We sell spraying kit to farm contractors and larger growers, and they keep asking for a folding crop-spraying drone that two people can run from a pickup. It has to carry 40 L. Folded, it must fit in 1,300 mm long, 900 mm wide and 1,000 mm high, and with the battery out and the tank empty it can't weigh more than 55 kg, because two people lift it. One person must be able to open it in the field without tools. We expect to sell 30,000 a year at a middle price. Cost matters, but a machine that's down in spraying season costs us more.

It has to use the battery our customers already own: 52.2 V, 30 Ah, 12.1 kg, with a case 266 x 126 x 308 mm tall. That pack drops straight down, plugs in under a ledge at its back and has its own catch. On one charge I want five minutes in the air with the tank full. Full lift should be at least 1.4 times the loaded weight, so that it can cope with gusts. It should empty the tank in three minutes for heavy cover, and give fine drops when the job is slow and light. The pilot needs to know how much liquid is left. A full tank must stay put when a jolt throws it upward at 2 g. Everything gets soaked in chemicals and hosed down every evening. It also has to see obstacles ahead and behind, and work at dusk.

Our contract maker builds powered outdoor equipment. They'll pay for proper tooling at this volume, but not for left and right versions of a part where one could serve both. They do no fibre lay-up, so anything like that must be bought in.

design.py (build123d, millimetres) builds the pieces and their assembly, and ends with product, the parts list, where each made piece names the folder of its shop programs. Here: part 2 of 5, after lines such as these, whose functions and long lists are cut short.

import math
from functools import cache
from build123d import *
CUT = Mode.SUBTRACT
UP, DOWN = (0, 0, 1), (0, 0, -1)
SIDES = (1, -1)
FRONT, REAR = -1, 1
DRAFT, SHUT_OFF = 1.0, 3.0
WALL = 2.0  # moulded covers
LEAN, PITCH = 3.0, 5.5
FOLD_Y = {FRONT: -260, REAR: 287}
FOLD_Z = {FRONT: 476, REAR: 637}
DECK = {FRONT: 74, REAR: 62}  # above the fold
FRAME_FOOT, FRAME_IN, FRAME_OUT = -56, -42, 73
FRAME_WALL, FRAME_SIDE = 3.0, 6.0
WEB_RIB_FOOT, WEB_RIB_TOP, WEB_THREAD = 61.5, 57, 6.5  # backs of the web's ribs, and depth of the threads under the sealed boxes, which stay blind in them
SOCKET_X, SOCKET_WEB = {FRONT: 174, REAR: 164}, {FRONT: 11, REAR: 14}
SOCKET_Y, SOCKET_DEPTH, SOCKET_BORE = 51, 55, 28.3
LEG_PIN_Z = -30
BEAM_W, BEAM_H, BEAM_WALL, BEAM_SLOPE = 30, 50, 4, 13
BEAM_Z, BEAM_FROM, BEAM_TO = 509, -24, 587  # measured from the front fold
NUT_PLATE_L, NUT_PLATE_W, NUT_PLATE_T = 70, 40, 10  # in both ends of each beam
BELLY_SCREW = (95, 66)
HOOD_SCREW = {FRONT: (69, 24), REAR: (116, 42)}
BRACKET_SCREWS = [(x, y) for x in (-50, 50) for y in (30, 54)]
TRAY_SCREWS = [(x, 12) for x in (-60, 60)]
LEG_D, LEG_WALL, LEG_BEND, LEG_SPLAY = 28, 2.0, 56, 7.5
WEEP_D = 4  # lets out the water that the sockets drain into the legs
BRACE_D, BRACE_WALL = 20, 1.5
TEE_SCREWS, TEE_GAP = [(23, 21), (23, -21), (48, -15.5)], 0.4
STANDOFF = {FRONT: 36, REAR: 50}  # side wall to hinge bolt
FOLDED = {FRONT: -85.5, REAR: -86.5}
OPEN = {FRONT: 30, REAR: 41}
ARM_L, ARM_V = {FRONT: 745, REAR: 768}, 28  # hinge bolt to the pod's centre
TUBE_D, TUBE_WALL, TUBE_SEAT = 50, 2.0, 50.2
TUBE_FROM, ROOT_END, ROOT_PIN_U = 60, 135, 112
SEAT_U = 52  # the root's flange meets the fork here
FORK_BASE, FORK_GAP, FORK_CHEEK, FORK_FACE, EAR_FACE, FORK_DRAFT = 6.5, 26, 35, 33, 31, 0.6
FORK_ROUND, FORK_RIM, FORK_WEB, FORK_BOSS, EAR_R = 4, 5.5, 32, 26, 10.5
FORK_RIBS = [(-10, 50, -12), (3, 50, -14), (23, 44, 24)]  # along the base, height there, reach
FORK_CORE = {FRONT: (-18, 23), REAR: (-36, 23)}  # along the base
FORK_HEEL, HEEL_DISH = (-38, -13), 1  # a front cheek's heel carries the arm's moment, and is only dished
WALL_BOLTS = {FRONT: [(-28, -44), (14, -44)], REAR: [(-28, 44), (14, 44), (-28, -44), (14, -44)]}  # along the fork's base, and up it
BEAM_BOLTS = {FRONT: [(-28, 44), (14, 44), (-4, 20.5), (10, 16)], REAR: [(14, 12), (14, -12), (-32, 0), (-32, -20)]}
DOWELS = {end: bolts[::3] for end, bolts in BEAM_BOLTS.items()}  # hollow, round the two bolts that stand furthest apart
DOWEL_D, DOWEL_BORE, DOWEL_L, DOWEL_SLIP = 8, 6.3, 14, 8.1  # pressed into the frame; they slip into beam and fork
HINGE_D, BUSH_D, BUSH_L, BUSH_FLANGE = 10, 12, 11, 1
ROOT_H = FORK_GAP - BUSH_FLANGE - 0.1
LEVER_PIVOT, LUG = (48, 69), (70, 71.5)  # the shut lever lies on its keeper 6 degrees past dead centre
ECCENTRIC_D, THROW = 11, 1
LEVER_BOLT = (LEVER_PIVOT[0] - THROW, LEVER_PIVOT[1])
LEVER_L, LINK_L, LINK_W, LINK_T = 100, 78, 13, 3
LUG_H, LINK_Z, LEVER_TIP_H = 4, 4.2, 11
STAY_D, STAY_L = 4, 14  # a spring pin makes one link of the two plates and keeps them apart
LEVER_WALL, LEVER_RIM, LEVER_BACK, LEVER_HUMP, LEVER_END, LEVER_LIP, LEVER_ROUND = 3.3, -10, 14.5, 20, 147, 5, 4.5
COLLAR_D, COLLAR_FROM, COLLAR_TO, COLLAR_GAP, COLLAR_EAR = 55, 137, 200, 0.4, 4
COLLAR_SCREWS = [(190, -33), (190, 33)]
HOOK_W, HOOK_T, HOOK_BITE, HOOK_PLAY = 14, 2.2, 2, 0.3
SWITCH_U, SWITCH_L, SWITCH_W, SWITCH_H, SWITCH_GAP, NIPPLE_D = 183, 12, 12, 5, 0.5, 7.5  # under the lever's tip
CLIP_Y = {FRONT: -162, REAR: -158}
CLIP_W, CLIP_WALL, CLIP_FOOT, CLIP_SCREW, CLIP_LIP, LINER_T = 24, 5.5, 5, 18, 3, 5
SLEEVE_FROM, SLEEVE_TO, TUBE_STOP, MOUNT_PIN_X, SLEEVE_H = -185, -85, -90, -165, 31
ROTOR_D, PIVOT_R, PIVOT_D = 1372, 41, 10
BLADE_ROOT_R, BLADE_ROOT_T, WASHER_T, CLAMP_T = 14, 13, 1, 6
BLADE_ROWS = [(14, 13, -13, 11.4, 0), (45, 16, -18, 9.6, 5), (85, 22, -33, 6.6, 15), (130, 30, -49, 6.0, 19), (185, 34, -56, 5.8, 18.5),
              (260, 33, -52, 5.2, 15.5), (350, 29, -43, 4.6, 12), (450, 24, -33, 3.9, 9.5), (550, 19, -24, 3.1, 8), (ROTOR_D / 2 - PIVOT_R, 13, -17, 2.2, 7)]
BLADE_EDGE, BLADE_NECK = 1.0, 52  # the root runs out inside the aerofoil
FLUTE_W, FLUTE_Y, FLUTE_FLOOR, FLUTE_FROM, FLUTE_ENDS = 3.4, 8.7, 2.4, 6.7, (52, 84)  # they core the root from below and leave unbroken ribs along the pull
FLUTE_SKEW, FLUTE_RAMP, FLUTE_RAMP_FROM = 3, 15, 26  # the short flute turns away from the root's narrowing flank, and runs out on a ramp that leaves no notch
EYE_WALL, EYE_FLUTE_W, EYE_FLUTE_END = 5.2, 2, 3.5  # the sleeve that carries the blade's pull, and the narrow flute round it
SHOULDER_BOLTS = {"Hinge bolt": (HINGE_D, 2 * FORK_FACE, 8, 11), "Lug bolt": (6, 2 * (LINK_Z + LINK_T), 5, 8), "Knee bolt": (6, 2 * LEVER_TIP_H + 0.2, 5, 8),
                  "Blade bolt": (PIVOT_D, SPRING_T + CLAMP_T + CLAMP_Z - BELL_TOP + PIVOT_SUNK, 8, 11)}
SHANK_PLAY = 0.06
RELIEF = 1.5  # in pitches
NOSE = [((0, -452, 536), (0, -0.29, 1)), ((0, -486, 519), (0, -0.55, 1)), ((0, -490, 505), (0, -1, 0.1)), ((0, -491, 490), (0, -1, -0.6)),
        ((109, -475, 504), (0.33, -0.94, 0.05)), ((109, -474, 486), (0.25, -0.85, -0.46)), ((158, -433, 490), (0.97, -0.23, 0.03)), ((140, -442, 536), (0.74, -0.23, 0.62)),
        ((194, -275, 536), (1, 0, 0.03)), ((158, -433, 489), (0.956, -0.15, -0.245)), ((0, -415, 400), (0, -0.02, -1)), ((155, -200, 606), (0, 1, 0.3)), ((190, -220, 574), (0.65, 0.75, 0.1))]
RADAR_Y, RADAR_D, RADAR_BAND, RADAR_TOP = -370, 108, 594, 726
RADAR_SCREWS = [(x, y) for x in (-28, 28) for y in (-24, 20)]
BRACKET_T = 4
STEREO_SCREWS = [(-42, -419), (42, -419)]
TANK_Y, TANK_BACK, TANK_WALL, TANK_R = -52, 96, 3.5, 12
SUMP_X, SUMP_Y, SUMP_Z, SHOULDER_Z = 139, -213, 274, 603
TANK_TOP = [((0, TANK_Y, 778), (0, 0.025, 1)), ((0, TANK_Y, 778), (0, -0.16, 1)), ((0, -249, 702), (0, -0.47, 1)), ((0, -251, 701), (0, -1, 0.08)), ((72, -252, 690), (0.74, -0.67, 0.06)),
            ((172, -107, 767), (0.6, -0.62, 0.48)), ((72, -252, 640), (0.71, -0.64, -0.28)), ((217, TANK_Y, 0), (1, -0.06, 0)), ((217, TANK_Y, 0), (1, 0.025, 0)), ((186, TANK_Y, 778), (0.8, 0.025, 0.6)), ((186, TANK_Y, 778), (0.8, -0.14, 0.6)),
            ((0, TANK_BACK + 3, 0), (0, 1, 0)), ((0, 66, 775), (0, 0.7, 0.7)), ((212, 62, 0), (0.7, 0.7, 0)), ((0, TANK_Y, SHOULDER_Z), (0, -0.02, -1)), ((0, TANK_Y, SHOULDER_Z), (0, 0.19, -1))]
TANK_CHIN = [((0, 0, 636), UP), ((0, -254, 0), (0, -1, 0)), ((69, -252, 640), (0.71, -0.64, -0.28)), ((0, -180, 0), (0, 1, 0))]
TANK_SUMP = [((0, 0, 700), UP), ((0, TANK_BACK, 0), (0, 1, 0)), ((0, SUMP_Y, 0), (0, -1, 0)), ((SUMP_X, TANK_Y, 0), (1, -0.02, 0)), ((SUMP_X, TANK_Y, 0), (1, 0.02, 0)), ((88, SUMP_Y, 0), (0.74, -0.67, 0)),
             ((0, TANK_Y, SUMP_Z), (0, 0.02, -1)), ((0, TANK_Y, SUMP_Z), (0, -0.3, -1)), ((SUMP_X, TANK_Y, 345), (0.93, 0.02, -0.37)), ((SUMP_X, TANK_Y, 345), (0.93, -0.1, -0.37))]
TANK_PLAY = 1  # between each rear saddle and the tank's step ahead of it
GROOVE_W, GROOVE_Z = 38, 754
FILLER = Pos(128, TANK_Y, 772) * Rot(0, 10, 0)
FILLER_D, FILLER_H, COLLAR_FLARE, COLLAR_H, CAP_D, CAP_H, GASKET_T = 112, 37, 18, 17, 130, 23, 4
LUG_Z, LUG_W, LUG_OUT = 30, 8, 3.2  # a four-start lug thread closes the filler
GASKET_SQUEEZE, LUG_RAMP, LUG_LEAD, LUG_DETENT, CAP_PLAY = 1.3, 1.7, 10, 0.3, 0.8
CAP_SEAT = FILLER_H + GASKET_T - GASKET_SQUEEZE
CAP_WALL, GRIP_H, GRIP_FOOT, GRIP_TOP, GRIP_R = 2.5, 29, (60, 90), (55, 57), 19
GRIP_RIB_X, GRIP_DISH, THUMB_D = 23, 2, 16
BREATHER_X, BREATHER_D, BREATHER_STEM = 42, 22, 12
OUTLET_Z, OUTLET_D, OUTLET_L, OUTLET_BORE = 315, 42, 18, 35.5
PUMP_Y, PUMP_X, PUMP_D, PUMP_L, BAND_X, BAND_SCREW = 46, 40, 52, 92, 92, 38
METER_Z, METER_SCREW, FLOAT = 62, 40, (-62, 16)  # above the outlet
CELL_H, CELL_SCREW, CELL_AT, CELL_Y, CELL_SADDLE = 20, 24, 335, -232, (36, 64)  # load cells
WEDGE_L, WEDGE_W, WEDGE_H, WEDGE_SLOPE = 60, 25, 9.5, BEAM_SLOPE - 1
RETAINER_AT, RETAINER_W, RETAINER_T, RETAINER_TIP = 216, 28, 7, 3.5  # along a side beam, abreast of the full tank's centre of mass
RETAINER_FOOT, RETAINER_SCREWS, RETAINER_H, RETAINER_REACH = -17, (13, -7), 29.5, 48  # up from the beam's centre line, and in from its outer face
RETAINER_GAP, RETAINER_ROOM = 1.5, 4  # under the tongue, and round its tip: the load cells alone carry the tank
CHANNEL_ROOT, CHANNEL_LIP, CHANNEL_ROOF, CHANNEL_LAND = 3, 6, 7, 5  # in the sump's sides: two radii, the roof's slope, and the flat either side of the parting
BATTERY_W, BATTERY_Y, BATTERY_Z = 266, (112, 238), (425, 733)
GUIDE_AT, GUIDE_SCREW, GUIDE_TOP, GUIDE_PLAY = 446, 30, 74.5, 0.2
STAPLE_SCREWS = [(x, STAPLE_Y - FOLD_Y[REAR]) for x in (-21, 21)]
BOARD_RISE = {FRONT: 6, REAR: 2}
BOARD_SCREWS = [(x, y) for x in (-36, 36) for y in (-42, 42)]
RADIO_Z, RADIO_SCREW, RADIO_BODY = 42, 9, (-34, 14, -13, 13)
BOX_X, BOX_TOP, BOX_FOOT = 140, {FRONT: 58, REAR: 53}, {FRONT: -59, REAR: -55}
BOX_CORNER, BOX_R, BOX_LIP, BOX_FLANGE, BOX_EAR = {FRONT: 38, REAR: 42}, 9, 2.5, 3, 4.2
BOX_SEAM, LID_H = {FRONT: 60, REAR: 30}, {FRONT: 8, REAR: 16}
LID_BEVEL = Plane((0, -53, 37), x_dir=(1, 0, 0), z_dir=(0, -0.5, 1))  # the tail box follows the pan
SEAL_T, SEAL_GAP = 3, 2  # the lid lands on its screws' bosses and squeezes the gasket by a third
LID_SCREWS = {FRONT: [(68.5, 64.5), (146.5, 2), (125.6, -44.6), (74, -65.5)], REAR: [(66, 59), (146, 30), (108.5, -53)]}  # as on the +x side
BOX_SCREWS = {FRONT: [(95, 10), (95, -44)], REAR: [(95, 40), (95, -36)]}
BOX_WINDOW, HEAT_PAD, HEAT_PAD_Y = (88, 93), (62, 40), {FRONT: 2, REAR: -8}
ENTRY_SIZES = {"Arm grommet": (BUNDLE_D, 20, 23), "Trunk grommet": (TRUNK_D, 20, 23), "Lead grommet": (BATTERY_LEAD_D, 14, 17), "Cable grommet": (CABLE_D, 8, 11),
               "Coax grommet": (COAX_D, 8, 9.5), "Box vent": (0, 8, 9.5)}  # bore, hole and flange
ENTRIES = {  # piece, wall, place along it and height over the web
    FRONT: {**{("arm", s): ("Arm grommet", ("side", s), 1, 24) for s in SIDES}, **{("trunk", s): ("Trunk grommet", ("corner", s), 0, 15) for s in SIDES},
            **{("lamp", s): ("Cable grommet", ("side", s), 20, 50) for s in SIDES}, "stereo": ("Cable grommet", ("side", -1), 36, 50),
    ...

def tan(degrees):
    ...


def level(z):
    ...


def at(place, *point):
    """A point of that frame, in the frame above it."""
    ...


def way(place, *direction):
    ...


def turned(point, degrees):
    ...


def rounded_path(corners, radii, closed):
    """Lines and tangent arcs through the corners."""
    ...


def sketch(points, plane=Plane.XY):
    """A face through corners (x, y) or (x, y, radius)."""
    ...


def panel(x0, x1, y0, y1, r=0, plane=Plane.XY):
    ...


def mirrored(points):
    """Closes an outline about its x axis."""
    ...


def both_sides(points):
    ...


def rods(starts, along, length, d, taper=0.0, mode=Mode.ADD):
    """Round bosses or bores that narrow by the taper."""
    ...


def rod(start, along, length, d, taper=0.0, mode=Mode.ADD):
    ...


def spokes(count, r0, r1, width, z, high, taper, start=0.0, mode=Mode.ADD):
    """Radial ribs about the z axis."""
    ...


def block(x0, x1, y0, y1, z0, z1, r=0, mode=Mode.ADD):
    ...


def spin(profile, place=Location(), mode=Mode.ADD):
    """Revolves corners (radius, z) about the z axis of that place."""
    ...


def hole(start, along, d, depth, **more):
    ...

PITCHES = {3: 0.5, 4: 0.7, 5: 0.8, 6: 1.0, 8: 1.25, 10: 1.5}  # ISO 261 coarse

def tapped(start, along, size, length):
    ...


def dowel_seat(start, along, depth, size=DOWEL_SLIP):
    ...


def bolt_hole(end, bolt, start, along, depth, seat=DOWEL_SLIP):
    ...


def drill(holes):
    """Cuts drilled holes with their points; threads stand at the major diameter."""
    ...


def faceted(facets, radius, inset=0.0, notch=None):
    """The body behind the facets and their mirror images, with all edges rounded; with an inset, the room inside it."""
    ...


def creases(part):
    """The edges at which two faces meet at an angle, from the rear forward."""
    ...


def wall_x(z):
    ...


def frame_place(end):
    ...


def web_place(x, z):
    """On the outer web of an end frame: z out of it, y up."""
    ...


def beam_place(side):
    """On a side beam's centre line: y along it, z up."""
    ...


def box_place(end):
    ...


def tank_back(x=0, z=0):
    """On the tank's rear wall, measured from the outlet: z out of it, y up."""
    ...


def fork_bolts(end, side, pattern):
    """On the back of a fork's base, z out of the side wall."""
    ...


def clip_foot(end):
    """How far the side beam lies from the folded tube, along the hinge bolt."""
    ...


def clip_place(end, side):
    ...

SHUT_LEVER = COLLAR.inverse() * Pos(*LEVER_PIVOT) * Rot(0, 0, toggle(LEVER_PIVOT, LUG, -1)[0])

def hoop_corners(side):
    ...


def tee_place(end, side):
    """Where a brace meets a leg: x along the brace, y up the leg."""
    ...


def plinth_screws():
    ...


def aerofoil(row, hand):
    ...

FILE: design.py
def blade_flutes(hand):
    """One runs round the back of the eye's sleeve; three run out from beyond it, the short one on a ramp."""
    floor, r, (short, long) = level(FLUTE_FLOOR), FLUTE_W / 2, FLUTE_ENDS
    flute = lambda y, end, skew=0: Pos(FLUTE_FROM, y) * Rot(0, 0, skew) * panel(0, end - FLUTE_FROM, -r, r, 1, floor)
    sleeve = PIVOT_D / 2 + EYE_WALL
    edge = lambda e: mirrored([(EYE_FLUTE_END, e, 0.8), (-e, e, e - 1)])
    with BuildPart() as flutes:
        extrude(flute(-hand * FLUTE_Y, short, hand * FLUTE_SKEW), -10, taper=-DRAFT)
        split(bisect_by=Plane(Pos(FLUTE_RAMP_FROM, 0, FLUTE_FLOOR) * Rot(0, FLUTE_RAMP, 0)), keep=Keep.BOTTOM)
        extrude([sketch(edge(sleeve + EYE_FLUTE_W) + edge(sleeve)[::-1], floor), flute(hand * FLUTE_Y, long), flute(-hand, long)], -10, taper=-DRAFT)
    return flutes.part


def make_blade(hand):
    """Hand 1 lifts when it turns anticlockwise. Blades are weighed, and paired by their moment about the pivot."""
    r, half = BLADE_ROOT_R, BLADE_ROOT_T / 2
    with BuildPart() as blade:
        extrude(sketch(mirrored([(-r, r, r - 2), (20, r, 60), (BLADE_NECK, 8, 2)])), half, both=True, taper=DRAFT)
        extrude(sketch(mirrored([(-20, half), (18, half, 50), (BLADE_NECK, 1.5)]), Plane.XZ), 20, both=True, mode=Mode.INTERSECT)
        loft([aerofoil(row, hand) for row in BLADE_ROWS])
        rod((0, 0, -half), UP, BLADE_ROOT_T, PIVOT_D + 0.2, mode=CUT)
        add(blade_flutes(hand), mode=CUT)
    return blade.part


def make_blade_ccw():
    return make_blade(1)


def make_blade_cw():
    return make_blade(-1)


# ---------------------------------------------------------------- tank


def wedge_place(side):
    return beam_place(side) * Pos(0, CELL_AT, BEAM_H / 2) * Rot(-WEDGE_SLOPE, 0, 0)


def cell_places():
    """The feet of the three load cells."""
    return [Pos(0, CELL_Y, FOLD_Z[FRONT] + DECK[FRONT]) * Rot(0, 0, 90), *(wedge_place(s) * Pos(0, 0, WEDGE_H) for s in SIDES)]


WEDGE_HOLES = [hole((0, s * CELL_SCREW, WEDGE_H), DOWN, 4.5, 2 * WEDGE_H) for s in SIDES]


def make_cell_wedge():
    """Levels a load cell on the sloping beam"""
    with BuildPart() as wedge:
        block(-WEDGE_W / 2, WEDGE_W / 2, -WEDGE_L / 2, WEDGE_L / 2, -WEDGE_H, WEDGE_H)
        split(bisect_by=Plane(Rot(WEDGE_SLOPE, 0, 0)), keep=Keep.TOP)
        drill(WEDGE_HOLES)
    return wedge.part


def retainer_place(side):
    """On a side beam's outer face: z out of it, x level along it, y up."""
    return beam_place(side) * Plane((side * BEAM_W / 2, RETAINER_AT, 0), x_dir=(0, side, 0), z_dir=(side, 0, 0)).location * Rot(0, 0, -side * BEAM_SLOPE)


RETAINER = [(RETAINER_FOOT, 0, 0.5), (RETAINER_H, 0, 3), (RETAINER_H, -RETAINER_REACH, 1), (RETAINER_H + RETAINER_TIP, -RETAINER_REACH, 2),
            (RETAINER_H + RETAINER_T + 0.5, RETAINER_T, 7), (RETAINER_FOOT, RETAINER_T, 2)]
RETAINER_HOLES = [hole((0, y, RETAINER_T), DOWN, 4.5, RETAINER_T + 1) for y in RETAINER_SCREWS]


def make_tank_retainer():
    """Its tongue reaches over the beam into the sump's channel, and stops the tank when that lifts"""
    with BuildPart() as retainer:
        extrude(sketch(RETAINER, Plane.YZ), RETAINER_W / 2, both=True)
        drill(RETAINER_HOLES)
    return retainer.part


def tank_channel(inset):
    """For the port retainer's tongue. It runs along the mould's pull and widens from the parting, so that it draws and drains"""
    place, sections = retainer_place(1), []
    for y in (SUMP_Y, TANK_Y - CHANNEL_LAND, TANK_Y + CHANNEL_LAND, TANK_BACK + 10):
        ease = (abs(y - TANK_Y) - CHANNEL_LAND) * 0.02 + inset
        floor, root = RETAINER_H - RETAINER_GAP - ease, RETAINER_REACH + RETAINER_ROOM + ease
        roof = RETAINER_H + RETAINER_TIP + RETAINER_ROOM + ease * tan(45 - CHANNEL_ROOF / 2)
        corners = [(floor, -BEAM_W), (floor, -root, CHANNEL_ROOT + inset), (roof, -root, CHANNEL_ROOT + inset), (roof + (root - BEAM_W) * tan(CHANNEL_ROOF), -BEAM_W)]
        sections.append(sketch(corners, Plane.YZ.offset(y - place.position.Y)).outer_wire())
    return place * Solid.make_loft(sections, True)


def neck_lug():
    r = FILLER_D / 2
    with BuildPart() as lug:
        spin([(r - 0.5, LUG_Z), (r + LUG_OUT, LUG_Z), (r + LUG_OUT, LUG_Z + 1.6), (r - 0.5, LUG_Z + 2.8)])
        extrude(sketch(mirrored([(r - 5, LUG_W + 0.2), (r + 5, LUG_W - 0.2)])), FILLER_H, mode=Mode.INTERSECT)
    return lug.part


@cache
def tank_body(inset, neck=FILLER_H):
    front, rear = (place * Pos(0, 0, CELL_H) for place in cell_places()[:2])
    mouth, outlet, heel = FILLER_D / 2 - inset, OUTLET_D / 2 - inset, -CELL_SADDLE[1] / 2 - TANK_PLAY - TANK_R
    step = rear * Solid.extrude(sketch([(heel, -60), (heel, TANK_R, TANK_R + 4), (100, TANK_R), (100, -60)], Plane.YZ.offset(-400)), (800, 0, 0))
    foot = COLLAR_H - 32 - inset * tan(COLLAR_FLARE / 2)
    with BuildPart() as lobes:
        add(faceted(TANK_TOP, TANK_R, inset, step + step.mirror(Plane.YZ)))
        add(faceted([*TANK_CHIN, (tuple(front.position + Vector(0, 13, 0)), (0, -0.01, -1))], TANK_R, inset))
        add(faceted(TANK_SUMP, TANK_R, inset))
    with BuildPart() as body:
        for y0, y1 in ((-300, 0), (0, 40), (40, 200)):  # ahead of the steps, over them and behind them
            slab = lobes.part & Solid.make_box(600, y1 - y0, 900, Plane((-300, y0, 0)))
            add(slab.fillet(3 + inset, [e for e in creases(slab) if y0 + 0.1 < (e @ 0.5).Y < y1 - 0.1]))
        spin([(0, foot), (mouth + 32 * tan(COLLAR_FLARE), foot), (mouth, foot + 32, 8 + inset), (mouth, neck + inset), (0, neck + inset)], FILLER)
        fillet(creases(body.part).sort_by(Axis.Z)[:-1], 1 + inset)
        grooves = []
        for y in (-260, TANK_Y, 130):
            ease = abs(y - TANK_Y) * 0.02 + inset
            flank = [(GROOVE_W + ease * 0.7, GROOVE_Z - ease, 6 + inset), (GROOVE_W + ease + 20, 800)]
            grooves.append(sketch([*flank, *((-p[0], *p[1:]) for p in flank[::-1])], Plane.XZ.offset(-y)))
        loft(grooves, ruled=True, mode=CUT)
        fillet(creases(body.part).sort_by(Axis.Z)[:-1], 6 - inset)
        add([tank_channel(inset), tank_channel(inset).mirror(Plane.YZ)], mode=CUT)
        fillet(creases(body.part).filter_by_position(Axis.Z, SUMP_Z, SHOULDER_Z), CHANNEL_LIP - inset)
        spin([(0, -8), (outlet + 3.5 + inset, -8), (outlet + 3.5 + inset, -inset), (outlet, -inset, 3 + inset), (outlet, OUTLET_L - inset, 4 - inset), (0, OUTLET_L - inset)], tank_back())
        if not inset:
            add([FILLER * Rot(0, 0, 90 * k) * neck_lug() for k in range(4)])
    return body.part


TANK_NUTS = [(s * BAND_X, BAND_SCREW + z) for s in SIDES for z in (0, 16)] + [(s * METER_SCREW, METER_Z) for s in SIDES]
TANK_HOLES = [hole(at(tank_back(), 0, 0, OUTLET_L), (0, -1, 0), OUTLET_BORE, 7), hole(tank_back(*FLOAT).position, (0, -1, 0), 16, 5), *(hole(tank_back(*p).position, (0, -1, 0), 7, 5) for p in TANK_NUTS)]


def make_tank():
    with BuildPart() as tank:
        add(tank_body(0))
        add(tank_body(TANK_WALL), mode=CUT)
        drill(TANK_HOLES)
    return tank.part


def lug_track():
    """A ramp, a hump and the seat of the neck's lug."""
    seat = LUG_Z - CAP_SEAT
    return [(-LUG_W - LUG_LEAD, seat - LUG_RAMP), (-LUG_W - 2, seat + LUG_DETENT), (-LUG_W - CAP_PLAY, seat), (LUG_W + CAP_PLAY, seat), (LUG_W + CAP_PLAY + 0.6, 0.5)]


def cap_lug():
    """Its ramp draws the cap down; the gasket then keeps the neck's lug between the hump and the stop."""
    r, seat = FILLER_D / 2 + CAP_PLAY, LUG_Z - CAP_SEAT
    with BuildPart() as lug:
        extrude(sketch([*lug_track(), (LUG_W + 3.2, 0.5), (LUG_W + 3, seat - 3), (-LUG_W - LUG_LEAD, seat - 3)], Plane.YZ), r + 9)
        spin([(r + 0.2, seat - 3), (r + LUG_OUT + 1, seat - 3), (r + LUG_OUT + 1, 0.5), (r, 0.5)], mode=Mode.INTERSECT)
    return lug.part


def cap_window():
    """The room of the core that passes through the cap's top to form a lug."""
    r, seat = FILLER_D / 2 + CAP_PLAY, LUG_Z - CAP_SEAT
    lean = (23 - seat) * math.tan(math.radians(SHUT_OFF))
    with BuildPart() as window:
        extrude(sketch([*lug_track(), (LUG_W + CAP_PLAY + lean, 20), (-LUG_W - LUG_LEAD - lean, 20)], Plane.YZ), r + 9)
        spin([(r + 0.1, seat - 3), (r + LUG_OUT + 0.2, seat - 3), (r + LUG_OUT + 0.8, 20), (r + 0.1 - lean, 20)], mode=Mode.INTERSECT)
    return window.part


@cache
def cap_grip(inset):
    """A hollow block with a dished top, and a thumb notch at the foot of each sloping end."""
    foot, top, r = -inset, CAP_WALL + GRIP_H - inset, GRIP_R - inset
    with BuildPart() as grip:
        for z in (foot, top):
            with BuildSketch(level(z)):
                RectangleRounded(*(a + (b - a) * (z - CAP_WALL) / GRIP_H - 2.1 * inset for a, b in zip(GRIP_FOOT, GRIP_TOP)), r)
        loft()
        fillet(grip.edges().group_by(Axis.Z)[-1], 4 - inset)
        with BuildSketch(level(top)):
            RectangleRounded(*(size - 14 + inset for size in GRIP_TOP), GRIP_R - 6)
        extrude(amount=-GRIP_DISH, taper=50, mode=CUT)
        rods([(0, s * GRIP_FOOT[1] / 2, CAP_WALL - 1.2 * inset) for s in SIDES], UP, GRIP_H, THUMB_D - 2 + 2 * inset, -2, CUT)
    return grip.part


def make_filler_cap():
    """z = 0 is the face that bears on the gasket; four ribs brace the grip on the rim, and a breather snaps in on each side of it."""
    r, skirt = FILLER_D / 2 + LUG_OUT + CAP_PLAY, CAP_H - CAP_WALL
    reach = math.sqrt((CAP_D / 2 - 1) ** 2 - GRIP_RIB_X**2)
    rib = [(y, z) for z, y in mirrored([(1 - skirt, reach), (CAP_WALL + 3, reach - 0.5), (GRIP_H - 2, GRIP_TOP[1] / 2 - 9)])]
    with BuildPart() as cap:
        extrude([panel(s * GRIP_RIB_X - 1.6, s * GRIP_RIB_X + 1.6, -CAP_D, CAP_D, 0, level(1 - skirt)) for s in SIDES], CAP_H + GRIP_H, taper=0.6)
        extrude(sketch(rib, Plane.YZ), CAP_D, both=True, mode=Mode.INTERSECT)
        for start in (-32, 32):
            spokes(2, r, CAP_D / 2 - 0.5, 2.8, 1 - skirt, skirt, DRAFT, start)
        spin([(0, CAP_WALL), (r + 2.3, CAP_WALL, 1), (r + 2.7, CAP_WALL - skirt), (CAP_D / 2, CAP_WALL - skirt), (CAP_D / 2, -skirt), (0, -skirt)])
        add(cap_grip(0))
        spin([(0, -skirt), (r + 0.19, -skirt), (r, 0), (0, 0)], mode=CUT)
        add(cap_grip(CAP_WALL), mode=CUT)
        rods([(s * BREATHER_X, 0, 0) for s in SIDES], UP, CAP_WALL, BREATHER_STEM, mode=CUT)
        with PolarLocations(0, 4):
            add(cap_lug())
            add(cap_window(), mode=CUT)
    return cap.part


# ---------------------------------------------------------------- frame and landing gear


def leg_pin(end, side):
    return frame_place(end) * web_place(side * end * SOCKET_X[end], LEG_PIN_Z)


def radio_place():
    return frame_place(FRONT) * web_place(BELLY_SCREW[0], RADIO_Z)


def frame_holes(end):
    back, bolts = frame_place(end).inverse(), WALL_BOLTS[end] + BEAM_BOLTS[end]
    on_deck = [(s * HOOD_SCREW[end][0], HOOD_SCREW[end][1]) for s in SIDES]
    on_deck += TRAY_SCREWS + STAPLE_SCREWS if end == REAR else BRACKET_SCREWS + [(s * CELL_SCREW, FOLD_Y[FRONT] - CELL_Y) for s in SIDES]
    on_web = [web_place(x, BOARD_RISE[end]) * Pos(0, y) for x, y in BOARD_SCREWS + both_sides(BOX_SCREWS[end])]  # blind, in the ribs
    on_web += [back * radio_place() * Pos(0, s * RADIO_SCREW) for s in SIDES if end == FRONT]
    holes = [tapped((*p, DECK[end]), DOWN, 4, 13) for p in on_deck] + [tapped(p.position, way(p, *DOWN), 3, WEB_THREAD) for p in on_web]
    for s in SIDES:
        holes += [bolt_hole(end, b, (back * p).position, way(back * p, *DOWN), FRAME_SIDE + 1, DOWEL_D) for b, p in zip(bolts, fork_bolts(end, s, bolts))]
        holes.append(tapped((s * BELLY_SCREW[0], BELLY_SCREW[1], FRAME_FOOT), UP, 4, 10))
        holes.append(tapped((back * leg_pin(end, s)).position, way(back * leg_pin(end, s), *DOWN), 6, 11))
        if end == REAR:
            holes.append(tapped((s * BOARD_SCREWS[0][0], 30, FRAME_FOOT), UP, 4, 10))
    return holes


def frame_shoulders(end):
    """The front frame's upper corners follow the nose shell."""
    (x, y, z), (i, j, k) = NOSE[7]
    return [Plane(at(frame_place(end).inverse(), s * x, y, z), z_dir=(-s * i, -j, k)).offset(-WALL - 0.6) for s in SIDES if end == FRONT]

def make_end_frame(end, machined=True):
    """An upturned tub that carries two forks and two legs."""
    top, high, wide = DECK[end], DECK[end] - FRAME_FOOT, wall_x(FOLD_Z[end] + FRAME_FOOT)
    under, side = top - FRAME_WALL, FRAME_SIDE / math.cos(math.radians(LEAN))
    with BuildPart() as frame:
        extrude(panel(-wide, wide, FRAME_IN - 6, FRAME_OUT, 0, level(FRAME_FOOT)), high, taper=LEAN)
        skin = frame.part
        extrude(panel(side - wide, wide - side, FRAME_IN - 30, FRAME_OUT - FRAME_WALL, 0, level(FRAME_FOOT)), high - FRAME_WALL, taper=LEAN, mode=CUT)
        for y, deep in ((FRAME_IN + 6, 18), (4, 40)):
            extrude(panel(-121, 121, y - 2.2, y + 2.2, 0, level(under)), -deep, taper=1.5)
        for s in SIDES:
            rod((s * SOCKET_X[end], SOCKET_Y, FRAME_FOOT), UP, high - FRAME_WALL, 38.2, -0.7)
            extrude(sketch([(s * (SOCKET_X[end] - SOCKET_WEB[end]), SOCKET_Y), (s * wide, SOCKET_Y), (s * wide, FRAME_OUT), (s * (SOCKET_X[end] - SOCKET_WEB[end]), FRAME_OUT)], level(FRAME_FOOT)), high - FRAME_WALL, taper=-DRAFT)
            for x in (-BOARD_SCREWS[0][0], BELLY_SCREW[0]):
                loft([panel(s * x - w, s * x + w, y, FRAME_OUT, 2, level(z)) for w, y, z in ((3.2, WEB_RIB_FOOT, FRAME_FOOT), (4.4, WEB_RIB_TOP, under))])
                extrude(panel(s * x - 2, s * x + 2, FRAME_IN + 6, 62, 0, level(under)), -16, taper=2)
            if end == REAR:  # posts for the rear radar
                rod((s * BOARD_SCREWS[0][0], 30, FRAME_FOOT), UP, high - FRAME_WALL, 7.5, -0.7)
        for h in frame_holes(end):
            if h["along"] == DOWN:
                rod((*h["at"][:2], under), DOWN, 7, 9.5, 3)
        for plane in frame_shoulders(end):
            extrude(panel(-300, 300, -300, 300, 0, plane), -FRAME_WALL)
        add(skin, mode=Mode.INTERSECT)
        for s in SIDES:
            corner = [(s * (SOCKET_X[end] + 8), FRAME_OUT + 0.5), (s * (wide + 0.5), SOCKET_Y + 10), (s * (wide + 30), SOCKET_Y + 10), (s * (wide + 30), FRAME_OUT + 0.5)]
            extrude(sketch(corner, level(FRAME_FOOT)), high, taper=-DRAFT, mode=CUT)
            foot = (s * SOCKET_X[end], SOCKET_Y, FRAME_FOOT)
            rod(foot, UP, high, 38, DRAFT)
            rod((*foot[:2], top), DOWN, high - SOCKET_DEPTH - 5, 27, 1.2, CUT)
            rod((*foot[:2], FRAME_FOOT + SOCKET_DEPTH), UP, 6, 18, -5, CUT)  # drain
            if machined:
                rod(foot, UP, SOCKET_DEPTH, SOCKET_BORE, mode=CUT)
            else:
                rod(foot, UP, SOCKET_DEPTH, SOCKET_BORE - 0.5, 0.8, CUT)
        for plane in frame_shoulders(end):
            split(bisect_by=plane, keep=Keep.BOTTOM)
        if machined:
            drill(frame_holes(end))
    return frame.part


def make_front_frame():
    return make_end_frame(FRONT)


def make_rear_frame():
    return make_end_frame(REAR)


def guide_place(side):
    """On a side beam's inner face: z out of it, x level along it, y up."""
    return beam_place(side) * Pos(-side * BEAM_W / 2, GUIDE_AT, 0) * Plane((0, 0, 0), x_dir=(0, -side, 0), z_dir=(-side, 0, 0)).location * Rot(0, 0, side * BEAM_SLOPE)


def clip_screws(end, side):
    return [clip_place(end, side) * Pos(0, s * CLIP_SCREW, clip_foot(end)) * Rot(0, 90, 0) for s in SIDES]


def beam_bolts(end):
    """Along a side beam and up it."""
    return [tuple((beam_place(1).inverse() * p).position)[1:] for p in fork_bolts(end, 1, BEAM_BOLTS[end])]


def beam_holes(side):
    back, holes, through = beam_place(side).inverse(), [], BEAM_WALL + 2
    wedge = back * wedge_place(side)
    for end in (FRONT, REAR):
        holes += [bolt_hole(end, b, (side * BEAM_W / 2, *p), (-side, 0, 0), through) for b, p in zip(BEAM_BOLTS[end], beam_bolts(end))]
        holes += [tapped((back * p).position, (-side, 0, 0), 4, through) for p in clip_screws(end, side)]
    holes += [tapped(at(back * guide_place(side), s * GUIDE_SCREW, 0, 0), (side, 0, 0), 4, through) for s in SIDES]
    holes += [tapped(at(back * retainer_place(side), 0, y, 0), (-side, 0, 0), 4, through) for y in RETAINER_SCREWS]
    return holes + [tapped(at(wedge, 0, s * CELL_SCREW, s * CELL_SCREW * tan(WEDGE_SLOPE)), way(wedge, *DOWN), 4, through) for s in SIDES]


def make_side_beam(side):
    with BuildPart() as beam:
        with BuildSketch(Plane.XZ.offset(-BEAM_TO)):
            RectangleRounded(BEAM_W, BEAM_H, BEAM_WALL + 0.5)
            RectangleRounded(BEAM_W - 2 * BEAM_WALL, BEAM_H - 2 * BEAM_WALL, 0.5, mode=CUT)
        extrude(amount=BEAM_TO - BEAM_FROM)
        drill(beam_holes(side))
    return beam.part


def make_port_beam():
    return make_side_beam(1)


def make_starboard_beam():
    return make_side_beam(-1)


NUT_PLATE_FROM = {FRONT: BEAM_FROM, REAR: BEAM_TO - NUT_PLATE_L}


def nut_plate_holes(end):
    return [tapped((NUT_PLATE_T / 2, y - NUT_PLATE_FROM[end], z), (-1, 0, 0), 6, NUT_PLATE_T + 2) for y, z in beam_bolts(end)]


def make_nut_plate(end):
    """Four bolts clamp fork, frame and the beam's outer wall on it"""
    with BuildPart() as plate:
        block(-NUT_PLATE_T / 2, NUT_PLATE_T / 2, 0, NUT_PLATE_L, -NUT_PLATE_W / 2, NUT_PLATE_W / 2)
        drill(nut_plate_holes(end))
    return plate.part


def make_front_nut_plate():
    return make_nut_plate(FRONT)


def make_rear_nut_plate():
    return make_nut_plate(REAR)


def hoop_path(side):
    corners = hoop_corners(side)
    return rounded_path(corners, [0, *[LEG_BEND] * (len(corners) - 2), 0], False)


def hoop_holes(side):
    """One for each leg's pin, and a weep hole low on the inboard side of each foot, clear of the ground."""
    holes = [hole(at(leg_pin(end, side), 0, 0, -6), way(leg_pin(end, side), *DOWN), 6.5, 6) for end in (FRONT, REAR)]
    for foot in hoop_path(side).edges().filter_by(GeomType.CIRCLE).sort_by(Axis.Z)[:2]:
        inboard = foot.normal() * math.copysign(1, -side * foot.normal().X)
        down = (Vector(DOWN) + inboard * inboard.Z).normalized()
        out = (down + inboard).normalized()
        holes.append(hole(foot.arc_center + down * LEG_BEND + out * (LEG_D / 2), -out, WEEP_D, 2 * LEG_WALL))
    return holes


def make_landing_hoop(side):
    with BuildPart() as hoop:
        with BuildSketch(Plane(hoop_corners(side)[0], z_dir=DOWN)):
            Circle(LEG_D / 2)
            Circle(LEG_D / 2 - LEG_WALL, mode=CUT)
        sweep(path=hoop_path(side))
        drill(hoop_holes(side))
    return hoop.part


def make_port_hoop():
    return make_landing_hoop(1)


def make_starboard_hoop():
    return make_landing_hoop(-1)


def brace_length(end):
    return round(2 * tee_place(end, 1).position.X - LEG_D - 6)


def make_brace(end):
    with BuildPart() as brace:
        with BuildSketch(Plane.YZ):
            Circle(BRACE_D / 2)
            Circle(BRACE_D / 2 - BRACE_WALL, mode=CUT)
        extrude(amount=brace_length(end) / 2, both=True)
    return brace.part


def make_front_brace():
    return make_brace(FRONT)


def make_rear_brace():
    return make_brace(REAR)


def make_tee_half(half):
    """A split clamp round leg and brace; the screws pass the upper half and bite in the lower."""
    leg = Vector(turned((1, 0), 90 - math.degrees(math.atan(tan(LEG_SPLAY)))))
    with BuildPart() as tee:
        rod(leg * -32, leg, 64, LEG_D + 6)
        rod((0, 0, 0), (1, 0, 0), 56, BRACE_D + 6)
        extrude(sketch([(8, -30), (24, -27, 4), (40, -20), (55, -20, 3), (55, 10), (44, 11), (26, 27, 4), (14, 29)]), 3, both=True)
        for p in TEE_SCREWS:
            rod((*p, 0), (0, 0, half), 5 if half > 0 else 9, 8, 2)
        rod(leg * -40, leg, 80, LEG_D, mode=CUT)
        rod((0, 0, 0), (1, 0, 0), 60, BRACE_D, mode=CUT)
        for p in TEE_SCREWS:
            rod((*p, 0), (0, 0, half), 12, 3.4 if half > 0 else 2.3, mode=CUT)
        split(bisect_by=level(half * TEE_GAP), keep=Keep.TOP if half > 0 else Keep.BOTTOM)
    return tee.part


def make_tee_cap():
    return make_tee_half(1)


def make_tee_base():
    return make_tee_half(-1)


def clip_jaw(end):
    """The folded tube's centre, out from the side beam."""
    slant = math.radians(FOLDED[end] + 90)
    return STANDOFF[end] + FRAME_SIDE + ARM_V / math.cos(slant) - CLIP_Y[end] * math.tan(slant)


def clip_mouth(jaw):
    r = COLLAR_D / 2
    lip = jaw + math.sqrt(r**2 - (r - CLIP_LIP) ** 2) - 0.2
    return sketch(mirrored([(jaw + 4, 0), (lip, r - CLIP_LIP - 0.3), (lip + 8, r + 13), (jaw + 45, r + 13)]), Plane.XZ)


def make_arm_clip(end, machined=True):
    """A C-shaped jaw on a ribbed stem; x = 0 lies on the side beam."""
    jaw, foot, r, half = clip_jaw(end), clip_foot(end), COLLAR_D / 2 + LINER_T, CLIP_W / 2
    stem = sketch([(0.4, foot - 9), (17, foot - 9), (24, -r - 14), (jaw - 17, 4 - r), (jaw - r, 9), (10, -r + 20), (0.4, foot + 9)], Plane.XZ)
    with BuildSketch(Plane.XZ.offset(1.5)) as floor:
        add(Plane.XZ.to_local_coords(Face(stem.outer_wire().offset_2d(-3, kind=Kind.INTERSECTION))))
        with Locations((jaw, 0)):
            Circle(r + CLIP_WALL - 1.3, mode=CUT)
        add(panel(0, CLIP_FOOT - 0.3, foot - 10, 0), mode=CUT)
        fillet(floor.vertices(), 1.2)
    pocket = Solid.extrude_taper(floor.sketch.face(), (0, -half, 0), -DRAFT)
    pocket = pocket.fillet(1, pocket.faces().sort_by(Axis.Y)[-1].edges())
    with BuildPart() as clip:
        extrude(stem, half, both=True, taper=DRAFT)
        for d, taper, mode in ((2 * (r + CLIP_WALL), DRAFT, Mode.ADD), (2 * r, -DRAFT, CUT)):
            for s in SIDES:
                rod((jaw, 0, 0), (0, s, 0), half, d, taper, mode)
        extrude(clip_mouth(jaw), half, both=True, taper=-DRAFT, mode=CUT)
        add([pocket, pocket.mirror(Plane.XZ)], mode=CUT)
        extrude(panel(0, CLIP_FOOT + 0.1, foot - 10, foot + 10, 0, Plane.XZ), CLIP_SCREW + 6, both=True, taper=0.5)
        if machined:
            drill(clip_holes(end))
    return clip.part


def make_clip_liner():
    """Bonded all round in the jaw; the arm's collar squeezes its lips, which then close over it"""
    with BuildPart() as liner:
        for s in SIDES:
            rod((0, 0, 0), (0, s, 0), CLIP_W / 2, COLLAR_D + 2 * LINER_T)
        for s in SIDES:
            rod((0, 0, 0), (0, s, 0), CLIP_W / 2, COLLAR_D, -5, CUT)
        extrude(clip_mouth(0), CLIP_W / 2, both=True, mode=CUT)
    return liner.part


def clip_holes(end):
    return [hole((0, s * CLIP_SCREW, clip_foot(end)), (1, 0, 0), 4.5, CLIP_FOOT + 1) for s in SIDES]


def make_front_clip():
    return make_arm_clip(FRONT)


def make_rear_clip():
    return make_arm_clip(REAR)


def make_battery_guide():
    """A channel with a flared mouth, in which the pack slides down"""
    half, flank = (BATTERY_Y[1] - BATTERY_Y[0]) / 2 + GUIDE_PLAY, guide_place(1).position.X - BATTERY_W / 2 - 2 * GUIDE_PLAY
    with BuildPart() as guide:
        extrude(sketch([(y, x) for x, y in mirrored([(-30.5, half + 3.5), (62, half + 3.5), (GUIDE_TOP, half + 7)])]), 3)
        for s in SIDES:
            cheek = lambda e: [(s * (half + x), y) for x, y in ((e, e - 30), (3 - e, e - 30), (3 - e, 62), (6 - e * 5 / 4, 74 - e), (3 + e * 3 / 4, 74 - e), (e, 62))]
            loft([sketch(cheek(0), level(3)), sketch(cheek(24 * tan(DRAFT)), level(27))], ruled=True)
            extrude(sketch([(-30, 3), (72, 3), *((y, flank - y * tan(LEAN)) for y in (60, -28))], Plane.YZ.offset(s * 46)), 1.2, both=True)
            rod((s * GUIDE_SCREW, 0, 0), UP, 3, 4.5, mode=CUT)
        fillet([e for e in guide.edges().filter_by_position(Axis.Z, 2.9, 3.1) if e.length > 5 and abs(abs(e.center().X) - half) < 2], 1.5)
    return guide.part


def bracket_holes():
    deck = [(x, FOLD_Y[FRONT] - y, 4.5) for x, y in BRACKET_SCREWS]
    return deck + [(x, RADAR_Y + y, 4.5) for x, y in RADAR_SCREWS] + [(x, y, 3.4) for x, y in STEREO_SCREWS]


BRACKET = [(y, x, r) for x, y, r in mirrored([(-280, 60, 6), (-392, 60, 2), (-396, 70.5, 3), (-409, 70.5, 3), (-411, 52, 3), (-427, 49, 4)])]
BRACKET_THREADS = [tapped((p.X, p.Y, BRACKET_T), DOWN, 4, BRACKET_T + 2) for p in plinth_screws()]


def make_radar_bracket():
    """Reaches forward from the front frame's deck"""
    with BuildPart() as bracket:
        extrude(sketch(BRACKET), BRACKET_T)
        for x, y, d in bracket_holes():
            rod((x, y, 0), UP, BRACKET_T, d, mode=CUT)
        drill(BRACKET_THREADS)
    return bracket.part


BAND_HOLES = [hole((0, BAND_SCREW + y, 1), UP, 4.5, 5) for y in (0, 16)]


def make_pump_band(machined=True):
    """Holds a pump off the tank's rear wall"""
    with BuildPart() as band:
        extrude(sketch([(12, 1), (BAND_SCREW + 23, 1), (BAND_SCREW + 23, 5), (31, 5), (29, PUMP_Y), (25.5, PUMP_Y), (27, 5), (16, 5), (16, 24), (12, 22)], Plane.YZ), 7, both=True)
        for s in SIDES:
            rod((0, 0, PUMP_Y), (s, 0, 0), 7, PUMP_D + 8, DRAFT)
        for s in SIDES:
            rod((0, 0, PUMP_Y), (s, 0, 0), 7, PUMP_D, -DRAFT, CUT)
        if machined:
            drill(BAND_HOLES)
    return band.part


# ---------------------------------------------------------------- sealed boxes


def box_plan(end, grow):
    """The corners of a box's outside at its floor, moved out by so much."""
    x, top, foot, cut, r = BOX_X + grow, BOX_TOP[end] + grow, BOX_FOOT[end] - grow, BOX_CORNER[end] + grow * (1 - tan(22.5)), BOX_R + grow
    return [(s * u, v, r) for s in SIDES for u, v in [(x - cut, foot), (x, foot + cut), (x, top)][::s]]


def seam_plan(end, grow):
    return box_plan(end, BOX_SEAM[end] * tan(DRAFT) + grow)


def entry_place(end, name):
    """In the middle of a box's wall, z out of it."""
    _, wall, along, z = ENTRIES[end][name]
    half = BOX_CORNER[end] / 2
    walls = {"top": ((along, BOX_TOP[end]), (0, 1)), "foot": ((along, BOX_FOOT[end]), (0, -1))}
    for s in SIDES:
        walls |= {("side", s): ((s * BOX_X, along), (s, 0)), ("corner", s): ((s * (BOX_X - half), BOX_FOOT[end] + half), (s, -1))}
    foot, out = Vector(walls[wall][0]), Vector(walls[wall][1]).normalized()
    return Plane(foot + (out * tan(DRAFT) + UP) * z, x_dir=out.cross(Vector(UP)), z_dir=out - Vector(UP) * tan(DRAFT)).offset(-WALL / 2).location


def box_holes(end):
    places = {name: entry_place(end, name) for name in ENTRIES[end]}
    return [hole(at(p, 0, 0, WALL / 2), way(p, *DOWN), ENTRY_SIZES[ENTRIES[end][name][0]][1], WALL + 0.5) for name, p in places.items()]


def box_flange(end, z):
    """The gasket's land, with an ear outside it for each screw."""
    with BuildSketch(level(z)) as flange:
        add(sketch(seam_plan(end, BOX_LIP)))
        with Locations(*both_sides(LID_SCREWS[end])):
            Circle(BOX_EAR)
    return flange.sketch


def gate_tab(end):
    """How far the flange's tab for the gate reaches: as far as the ears beside it."""
    return end * (max(end * y for _, y in LID_SCREWS[end]) + BOX_EAR)


def box_body(end, inset):
    with BuildPart() as body:
        extrude(sketch(box_plan(end, inset * (tan(DRAFT) - 1)), level(inset)), BOX_SEAM[end] - inset, taper=-DRAFT)
        fillet(body.edges().group_by(Axis.Z)[0], 1)
    return body.part


def make_box(end, machined=True):
    """Bedded in silicone on the frame's web, which shuts its windows and takes the heat of board and radio."""
    seam, screws = BOX_SEAM[end], both_sides(LID_SCREWS[end])
    windows = [panel(-BOX_WINDOW[0] / 2, BOX_WINDOW[0] / 2, -BOX_WINDOW[1] / 2, BOX_WINDOW[1] / 2, 4)]
    if end == FRONT:
        windows.append(box_place(end).inverse() * radio_place() * panel(*(v + math.copysign(0.5, v) for v in RADIO_BODY), 2))
    with BuildPart() as box:
        add(box_body(end, 0))
        extrude(box_flange(end, seam), -BOX_FLANGE)
        block(-10, 10, 0, gate_tab(end), seam - BOX_FLANGE, seam, 1.5)
        rods([(*p, seam) for p in screws], UP, SEAL_GAP, 5.4, 2)
        rods([(*p, seam) for p in screws], DOWN, 10, 5.8, DRAFT)
        rods([(*p, seam + SEAL_GAP) for p in screws], DOWN, 13, 2.45, 0.5, CUT)
        add(box_body(end, WALL), mode=CUT)
        extrude(windows, WALL + 1, taper=-3, mode=CUT)
        rods([(*p, 0) for p in both_sides(BOX_SCREWS[end])], UP, WALL, 3.4, mode=CUT)
        if machined:
            drill(box_holes(end))
    return box.part


def make_nose_box():
    return make_box(FRONT)


def make_tail_box():
    return make_box(REAR)


def lid_body(end, inset):
    rim = BOX_SEAM[end] + SEAL_GAP
    with BuildPart() as body:
        extrude(sketch(seam_plan(end, -inset), level(rim - 6)), LID_H[end] + 6 - inset, taper=DRAFT)
        if end == REAR:
            split(bisect_by=LID_BEVEL.offset(-inset), keep=Keep.BOTTOM)
        fillet([e for e in creases(body.part) if e.center().Z > rim - 5], 3 - inset)
        split(bisect_by=level(rim), keep=Keep.TOP)
    return body.part


def make_lid(end):
    rim = BOX_SEAM[end] + SEAL_GAP
    with BuildPart() as lid:
        add(lid_body(end, 0))
        extrude(box_flange(end, rim), WALL)
        add(lid_body(end, WALL), mode=CUT)
        rods([(*p, rim) for p in both_sides(LID_SCREWS[end])], UP, WALL, 3.6, mode=CUT)
    return lid.part


def make_nose_lid():
    return make_lid(FRONT)


def make_tail_lid():
    return make_lid(REAR)


def make_box_gasket(end):
    """Self-adhesive on the box's rim."""
    with BuildPart() as gasket:
        extrude(sketch(seam_plan(end, BOX_LIP)), SEAL_T)
        extrude(sketch(seam_plan(end, -WALL)), SEAL_T, mode=CUT)
    return gasket.part


def make_nose_gasket():
    return make_box_gasket(FRONT)


def make_tail_gasket():
    return make_box_gasket(REAR)


# ---------------------------------------------------------------- folds


def fork_outline(end):
    """A cheek: straight where the open arm's flange meets it, with a round ear for the lever."""
    back, (u, v) = FORK_BASE - STANDOFF[end], LEVER_BOLT
    mouth = [(SEAT_U - 4, -16, 14), (SEAT_U, 2, 10), (SEAT_U, v - EAR_R, 2), (u + EAR_R, v - 4, 8), (u + EAR_R, v + EAR_R, EAR_R), (u - EAR_R, v + EAR_R, EAR_R)]
    return sketch([(back, -38), (8, -26, 40), *(turned(p, OPEN[end]) for p in mouth), (back + 7, 64, 30), (back, 38)])


def fork_face(end, x):
    """The cast outside of a cheek."""
    return FORK_CHEEK - (x + STANDOFF[end]) * tan(FORK_DRAFT)


def fork_holes(end):
    both = lambda bolts: sorted({(-STANDOFF[end], y, s * z) for y, z in bolts for s in SIDES})  # turned over, it serves the other side
    seats = [dowel_seat(p, (1, 0, 0), DOWEL_L + 0.3 - BEAM_WALL - FRAME_SIDE) for p in both(DOWELS[end])]
    return [hole(p, (1, 0, 0), 6.6, FORK_BASE + 0.5) for p in both(WALL_BOLTS[end] + BEAM_BOLTS[end])] + seats


def fork_pivots(end):
    """Place, hole, and the spot faces' width and height, of the hinge bolt and of the lever's bolt."""
    return [((0, 0), HINGE_D + 0.05, 22, FORK_FACE), (turned(LEVER_BOLT, OPEN[end]), 6.05, 22, EAR_FACE)]


def fork_pockets(end):
    """They leave a cheek its rim, the feet of the ribs and the bosses of both bolts, which they dish for the spot faces."""
    with BuildSketch() as plan:
        add(Face(fork_outline(end).outer_wire().offset_2d(-FORK_RIM - 2)))
        for (x, y), *_ in fork_pivots(end):
            with Locations((x, y)):
                Circle(FORK_BOSS / 2 + 2, mode=CUT)
        add([panel(-60, 60 * (reach > 0), y - 4.2, y + 4.2) for y, _, reach in FORK_RIBS], mode=CUT)
    with BuildPart() as pockets:
        extrude([Pos(0, 0, FORK_WEB) * Face(face.outer_wire().offset_2d(2)) for face in plan.faces()], 30, dir=UP)
        fillet(pockets.edges().group_by(Axis.Z)[0], 1.8)
        for p, bore, _, face in fork_pivots(end):
            rod((*p, face + 0.5), UP, 30, round(bore) + 10)
    return pockets.solids()


def make_fork(end, machined=True):
    base = -STANDOFF[end]
    with BuildPart() as fork:
        extrude(fork_outline(end), 40, both=True)
        extrude(sketch(mirrored([(x, fork_face(end, x)) for x in (base, 60)]), Plane.XZ), 100, both=True, mode=Mode.INTERSECT)
        fillet([e for e in creases(fork.part) if (e @ 0.5).X > base + FORK_BASE + 0.1], FORK_ROUND)
        add([half for pocket in fork_pockets(end) for half in (pocket, pocket.mirror(Plane.XY))], mode=CUT)
        loft([panel(ease - 40, 26.5 + ease, ease - 52, 52 - ease, 6, Plane.YZ.offset(base + x)) for x, ease in ((0, 0), (FORK_BASE, 0.4))])
        for s in SIDES:
            if end == FRONT:
                extrude(panel(*FORK_HEEL, s * (FORK_GAP + 0.5), s * (FORK_GAP + 8), 3, Plane.YZ.offset(base)), HEEL_DISH, taper=60, mode=CUT)
            extrude(panel(*FORK_CORE[end], s * (FORK_GAP + 2), s * (FORK_GAP + 6.5), 2, Plane.YZ.offset(base)), FORK_BASE - 0.5, taper=5, mode=CUT)  # cores the cheek's foot
            for y, high, reach in FORK_RIBS:
                loft([panel(y - w, y + w, s * 30, s * z, 0, Plane.YZ.offset(x)) for x, w, z in ((base + FORK_BASE, 1.8, high), (reach, 1, fork_face(end, reach) - 0.1))])
        stock = (0, 0) if machined else (1.2, 0.2)
        gap = [(base + FORK_BASE, FORK_GAP - stock[0]), (60, FORK_GAP - stock[1])]
        extrude(sketch(mirrored(gap), Plane.XZ), 100, both=True, mode=CUT)
        if machined:
            for p, d, spot, face in fork_pivots(end):
                for s in SIDES:
                    rod((*p, 0), (0, 0, s), 40, d, mode=CUT)
                    rod((*p, s * face), (0, 0, s), 10, spot, mode=CUT)
            drill(fork_holes(end))
    return fork.part


def make_front_fork():
    return make_fork(FRONT)


def make_rear_fork():
    return make_fork(REAR)


ROOT_HOLES = [tapped((ROOT_PIN_U, ARM_V, s * SLEEVE_H), (0, 0, -s), 5, 9) for s in SIDES]
ROOT_MOUTH, ROOT_BACK, ROOT_FLOOR, ROOT_PLATE = 39, -13, 6, 4.8
LATTICE_U, LATTICE_HALF, LATTICE_RIB = 32, 20.2, 2.3


def socket_core(mouth, along, depth):
    """A tube's seat as it is cast, before boring."""
    rod(mouth, along, depth, TUBE_SEAT - 0.5, 0.6, CUT)


def make_arm_root(machined=True):
    """A latticed back and two plates carry the tube's moment to the hinge."""
    face, high, rib = SEAT_U - FORK_GAP * tan(DRAFT), ROOT_H - 0.5, LATTICE_RIB / 2
    cell = [(2.4 * rib, rib), (LATTICE_HALF, rib), (LATTICE_HALF, LATTICE_HALF - 1.4 * rib)]
    cells = [[(LATTICE_U + i * p[k], j * p[1 - k], 0.9) for p in cell] for i in SIDES for j in SIDES for k in (0, 1)]
    with BuildPart() as root:
        extrude(sketch([(0, ROOT_BACK + 3), (12, ROOT_BACK), (56, ROOT_BACK), (56, 46), (44, 32, 20), (0, 11)]), high, both=True, taper=DRAFT)
        extrude(panel(face, TUBE_FROM - 0.7, ROOT_BACK, 57.5, 1.5), 33, both=True, taper=DRAFT)
        extrude(panel(0, SEAT_U, ROOT_PLATE - high, high - ROOT_PLATE, 4, Plane.XZ.offset(-ROOT_FLOOR)), -55, taper=-DRAFT, mode=CUT)
        extrude(sketch([(58, 52), (LUG[0] - 6, LUG[1] + 7.5, 5), (LUG[0] + 6, LUG[1] + 7.5, 5), (104, 52)]), LUG_H, both=True, taper=2)
        rod((TUBE_FROM - 3, ARM_V, 0), (1, 0, 0), ROOT_END - TUBE_FROM + 3, 57)
        rod((TUBE_FROM - 3, ARM_V, 0), (1, 0, 0), 20, 58.6, 2.5)
        for s in SIDES:
            rod((0, 0, 0), (0, 0, s), ROOT_H, 24, DRAFT)
            rod((ROOT_PIN_U, ARM_V, s * 26), (0, 0, s), SLEEVE_H - 26, 13, 5)
        extrude([sketch(c, Plane.XZ.offset(-ROOT_BACK)) for c in cells], -15, taper=1.5, mode=CUT)
        rod((SEAT_U - 3, ARM_V, 0), (1, 0, 0), 12, ROOT_MOUTH, -2, CUT)
        if machined:
            spin([(0, 0), (TUBE_SEAT / 2 + 0.5, 0), (TUBE_SEAT / 2, -0.5), (TUBE_SEAT / 2, TUBE_FROM - ROOT_END), (0, TUBE_FROM - ROOT_END)], Pos(ROOT_END, ARM_V) * Rot(0, 90, 0), CUT)
            rod((0, 0, -30), UP, 60, BUSH_D, mode=CUT)
            rod((*LUG, -10), UP, 20, 6.05, mode=CUT)
            drill(ROOT_HOLES)
        else:
            socket_core((ROOT_END, ARM_V, 0), (-1, 0, 0), ROOT_END - TUBE_FROM)
            for s in SIDES:
                rod((0, 0, s * ROOT_H), (0, 0, -s), ROOT_H, BUSH_D - 0.8, 1.2, CUT)
    return root.part


LEVER_HOLES = [hole((x, 0, 27), DOWN, d - 0.2, 54, ream=d + 0.1) for x, d in ((0, ECCENTRIC_D), (LEVER_L, 6))]


@cache
def lever_body(inset):
    """A channel with a humped back, open toward the tube, that narrows to the links; it ends in a tongue for the switch and a lip for the hook."""
    wide, tip, tongue = FORK_GAP - 0.4 - inset, LEVER_TIP_H + 0.1 - inset, LEVER_RIM + LEVER_WALL
    back = [(-30, LEVER_BACK - 5 - inset), (36, LEVER_HUMP - inset, 90), (78, LEVER_BACK - inset, 60), (118 - inset / 2, LEVER_BACK + 1 - inset, 16 - inset), (141 - 1.3 * inset, -16)]
    plan = [(-30, wide), (48, wide, 50), (82, tip, 40), (150, tip)]
    lip = [(126, tongue), (LEVER_END - 6, tongue, 3), (LEVER_END - 3.5, LEVER_LIP, 1), (LEVER_END - 0.3, LEVER_LIP), (LEVER_END, LEVER_RIM), (126, LEVER_RIM)]
    with BuildPart() as flanks:
        loft([sketch(mirrored([(x, z - rise * tan(DRAFT), *r) for x, z, *r in plan]), Plane.XZ.offset(inset - LEVER_RIM - rise)) for rise in (0, 36)], ruled=True)
    with BuildPart() as body:
        extrude(sketch([*back, (-30, -16)]), 30, both=True)
        add(flanks.part, mode=Mode.INTERSECT)
        fillet([e for e in creases(body.part) if (e @ 0.5).Y > LEVER_RIM + 1 and (e @ 0.5).X > -25], LEVER_ROUND - inset)
        if not inset:
            extrude(sketch([(-12, LEVER_RIM), (-11.5, LEVER_BACK - 3, 13), (10, 22), (-40, 22), (-40, LEVER_RIM)]), 30, both=True, mode=CUT)
            add(flanks.part & Solid.extrude(sketch(lip, level(-30)), (0, 0, 60)))
    return body.part


def make_latch_lever(machined=True):
    with BuildPart() as lever:
        add(lever_body(0))
        add(lever_body(LEVER_WALL), mode=CUT)
        if machined:
            drill(LEVER_HOLES)
    return lever.part


ECCENTRIC_L = 2 * FORK_GAP
ECCENTRIC_HOLES = [hole((-THROW, 0, ECCENTRIC_L / 2), DOWN, 6.1, ECCENTRIC_L + 1), *(hole(turned((ECCENTRIC_D / 2, 0, a / 10), a), turned((-1, 0, 0), a), 3, 4.5) for a in (-60, 0, 60))]


def make_latch_eccentric():
    """The lever's journal. Drawn slack; a 3 mm pin turns it until the lever shuts with 50 N, and its bolt then clamps it between the fork's ears"""
    with BuildPart() as eccentric:
        Cylinder(ECCENTRIC_D / 2, ECCENTRIC_L)
        drill(ECCENTRIC_HOLES)
    return eccentric.part


def make_shoulder_bolt(piece):
    """The joint turns on the plain shank; the thread has a relief, and is tightened against the step"""
    d, grip, size, length = SHOULDER_BOLTS[piece]
    (across, high), r, tip = HEADS["ISO7380"][d], (d - SHANK_PLAY) / 2, -grip - length
    relief = RELIEF * PITCHES[size]
    with BuildPart() as bolt:
        spin([(0, tip), (size / 2, tip), (size / 2, -grip), (r, (r - size / 2) / tan(59) - grip), (r, 0), (across / 2, 0), (across / 2, 0.25 * high), (0.28 * across, high), (0, high)])
        spin([((size - relief) / 2, -grip), (r, -grip), (r, -grip - relief), ((size - relief) / 2, -grip - relief)], mode=CUT)
        extrude(hexagon(d / 2, 0.35 * high), high, mode=CUT)
    return bolt.part


def make_hinge_bolt():
    return make_shoulder_bolt("Hinge bolt")


def make_lug_bolt():
    return make_shoulder_bolt("Lug bolt")


def make_knee_bolt():
    return make_shoulder_bolt("Knee bolt")


def make_blade_bolt():
    return make_shoulder_bolt("Blade bolt")


def make_latch_link():
    with BuildPart() as link:
        with BuildSketch():
            with Locations((LINK_L / 2, 0)):
                RectangleRounded(LINK_L + LINK_W + 1, LINK_W + 1, LINK_W / 2)
            with Locations((0, 0), (LINK_L, 0)):
                Circle(3.05, mode=CUT)
            with Locations((LINK_L / 2, 0)):
                Circle(STAY_D / 2, mode=CUT)
        extrude(amount=LINK_T)
    return link.part


def collar_half(half):
    """A split sleeve on the tube, which the transport clip grips; the screws pass the keeper and bite in the other half."""
    with BuildPart() as collar:
        rod((COLLAR_FROM, 0, 0), (1, 0, 0), COLLAR_TO - COLLAR_FROM, COLLAR_D)
        (x, y0), (_, y1) = COLLAR_SCREWS
        extrude(panel(x - 7, x + 7, y0 - 5, y1 + 5, 4), 3 * half, taper=2)
        rods([(*p, 0) for p in COLLAR_SCREWS], (0, 0, half), COLLAR_EAR if half > 0 else 10, 7.5, 2)
        rods([(*p, 0) for p in COLLAR_SCREWS], (0, 0, half), 12, 3.5 if half > 0 else 2.45, 0.5, CUT)
        rod((COLLAR_FROM, 0, 0), (1, 0, 0), COLLAR_TO - COLLAR_FROM, TUBE_D, mode=CUT)
        extrude(panel(COLLAR_FROM, COLLAR_TO, -50, 50, 0, level(half * COLLAR_GAP)), 40 * half, taper=DRAFT, mode=Mode.INTERSECT)
    return collar.part


def make_arm_collar():
    return collar_half(-1)


HOOK = at(SHUT_LEVER, LEVER_END + HOOK_PLAY, LEVER_LIP + HOOK_PLAY, 0)  # the corner under the barb
LEVER_STOP = at(SHUT_LEVER, SWITCH_U - LEVER_PIVOT[0] - SWITCH_L / 2, LEVER_RIM, 0).Z


def hook_window():
    """The room of the core that passes through the sleeve to form the barb."""
    return Solid.extrude_taper(panel(HOOK.X - HOOK_BITE - 0.7, HOOK.X, -HOOK_W / 2 - 0.1, HOOK_W / 2 + 0.1, 0, Plane((0, 0, HOOK.Z), x_dir=(1, 0, 0), z_dir=DOWN)), (0, 0, -30), -0.6)
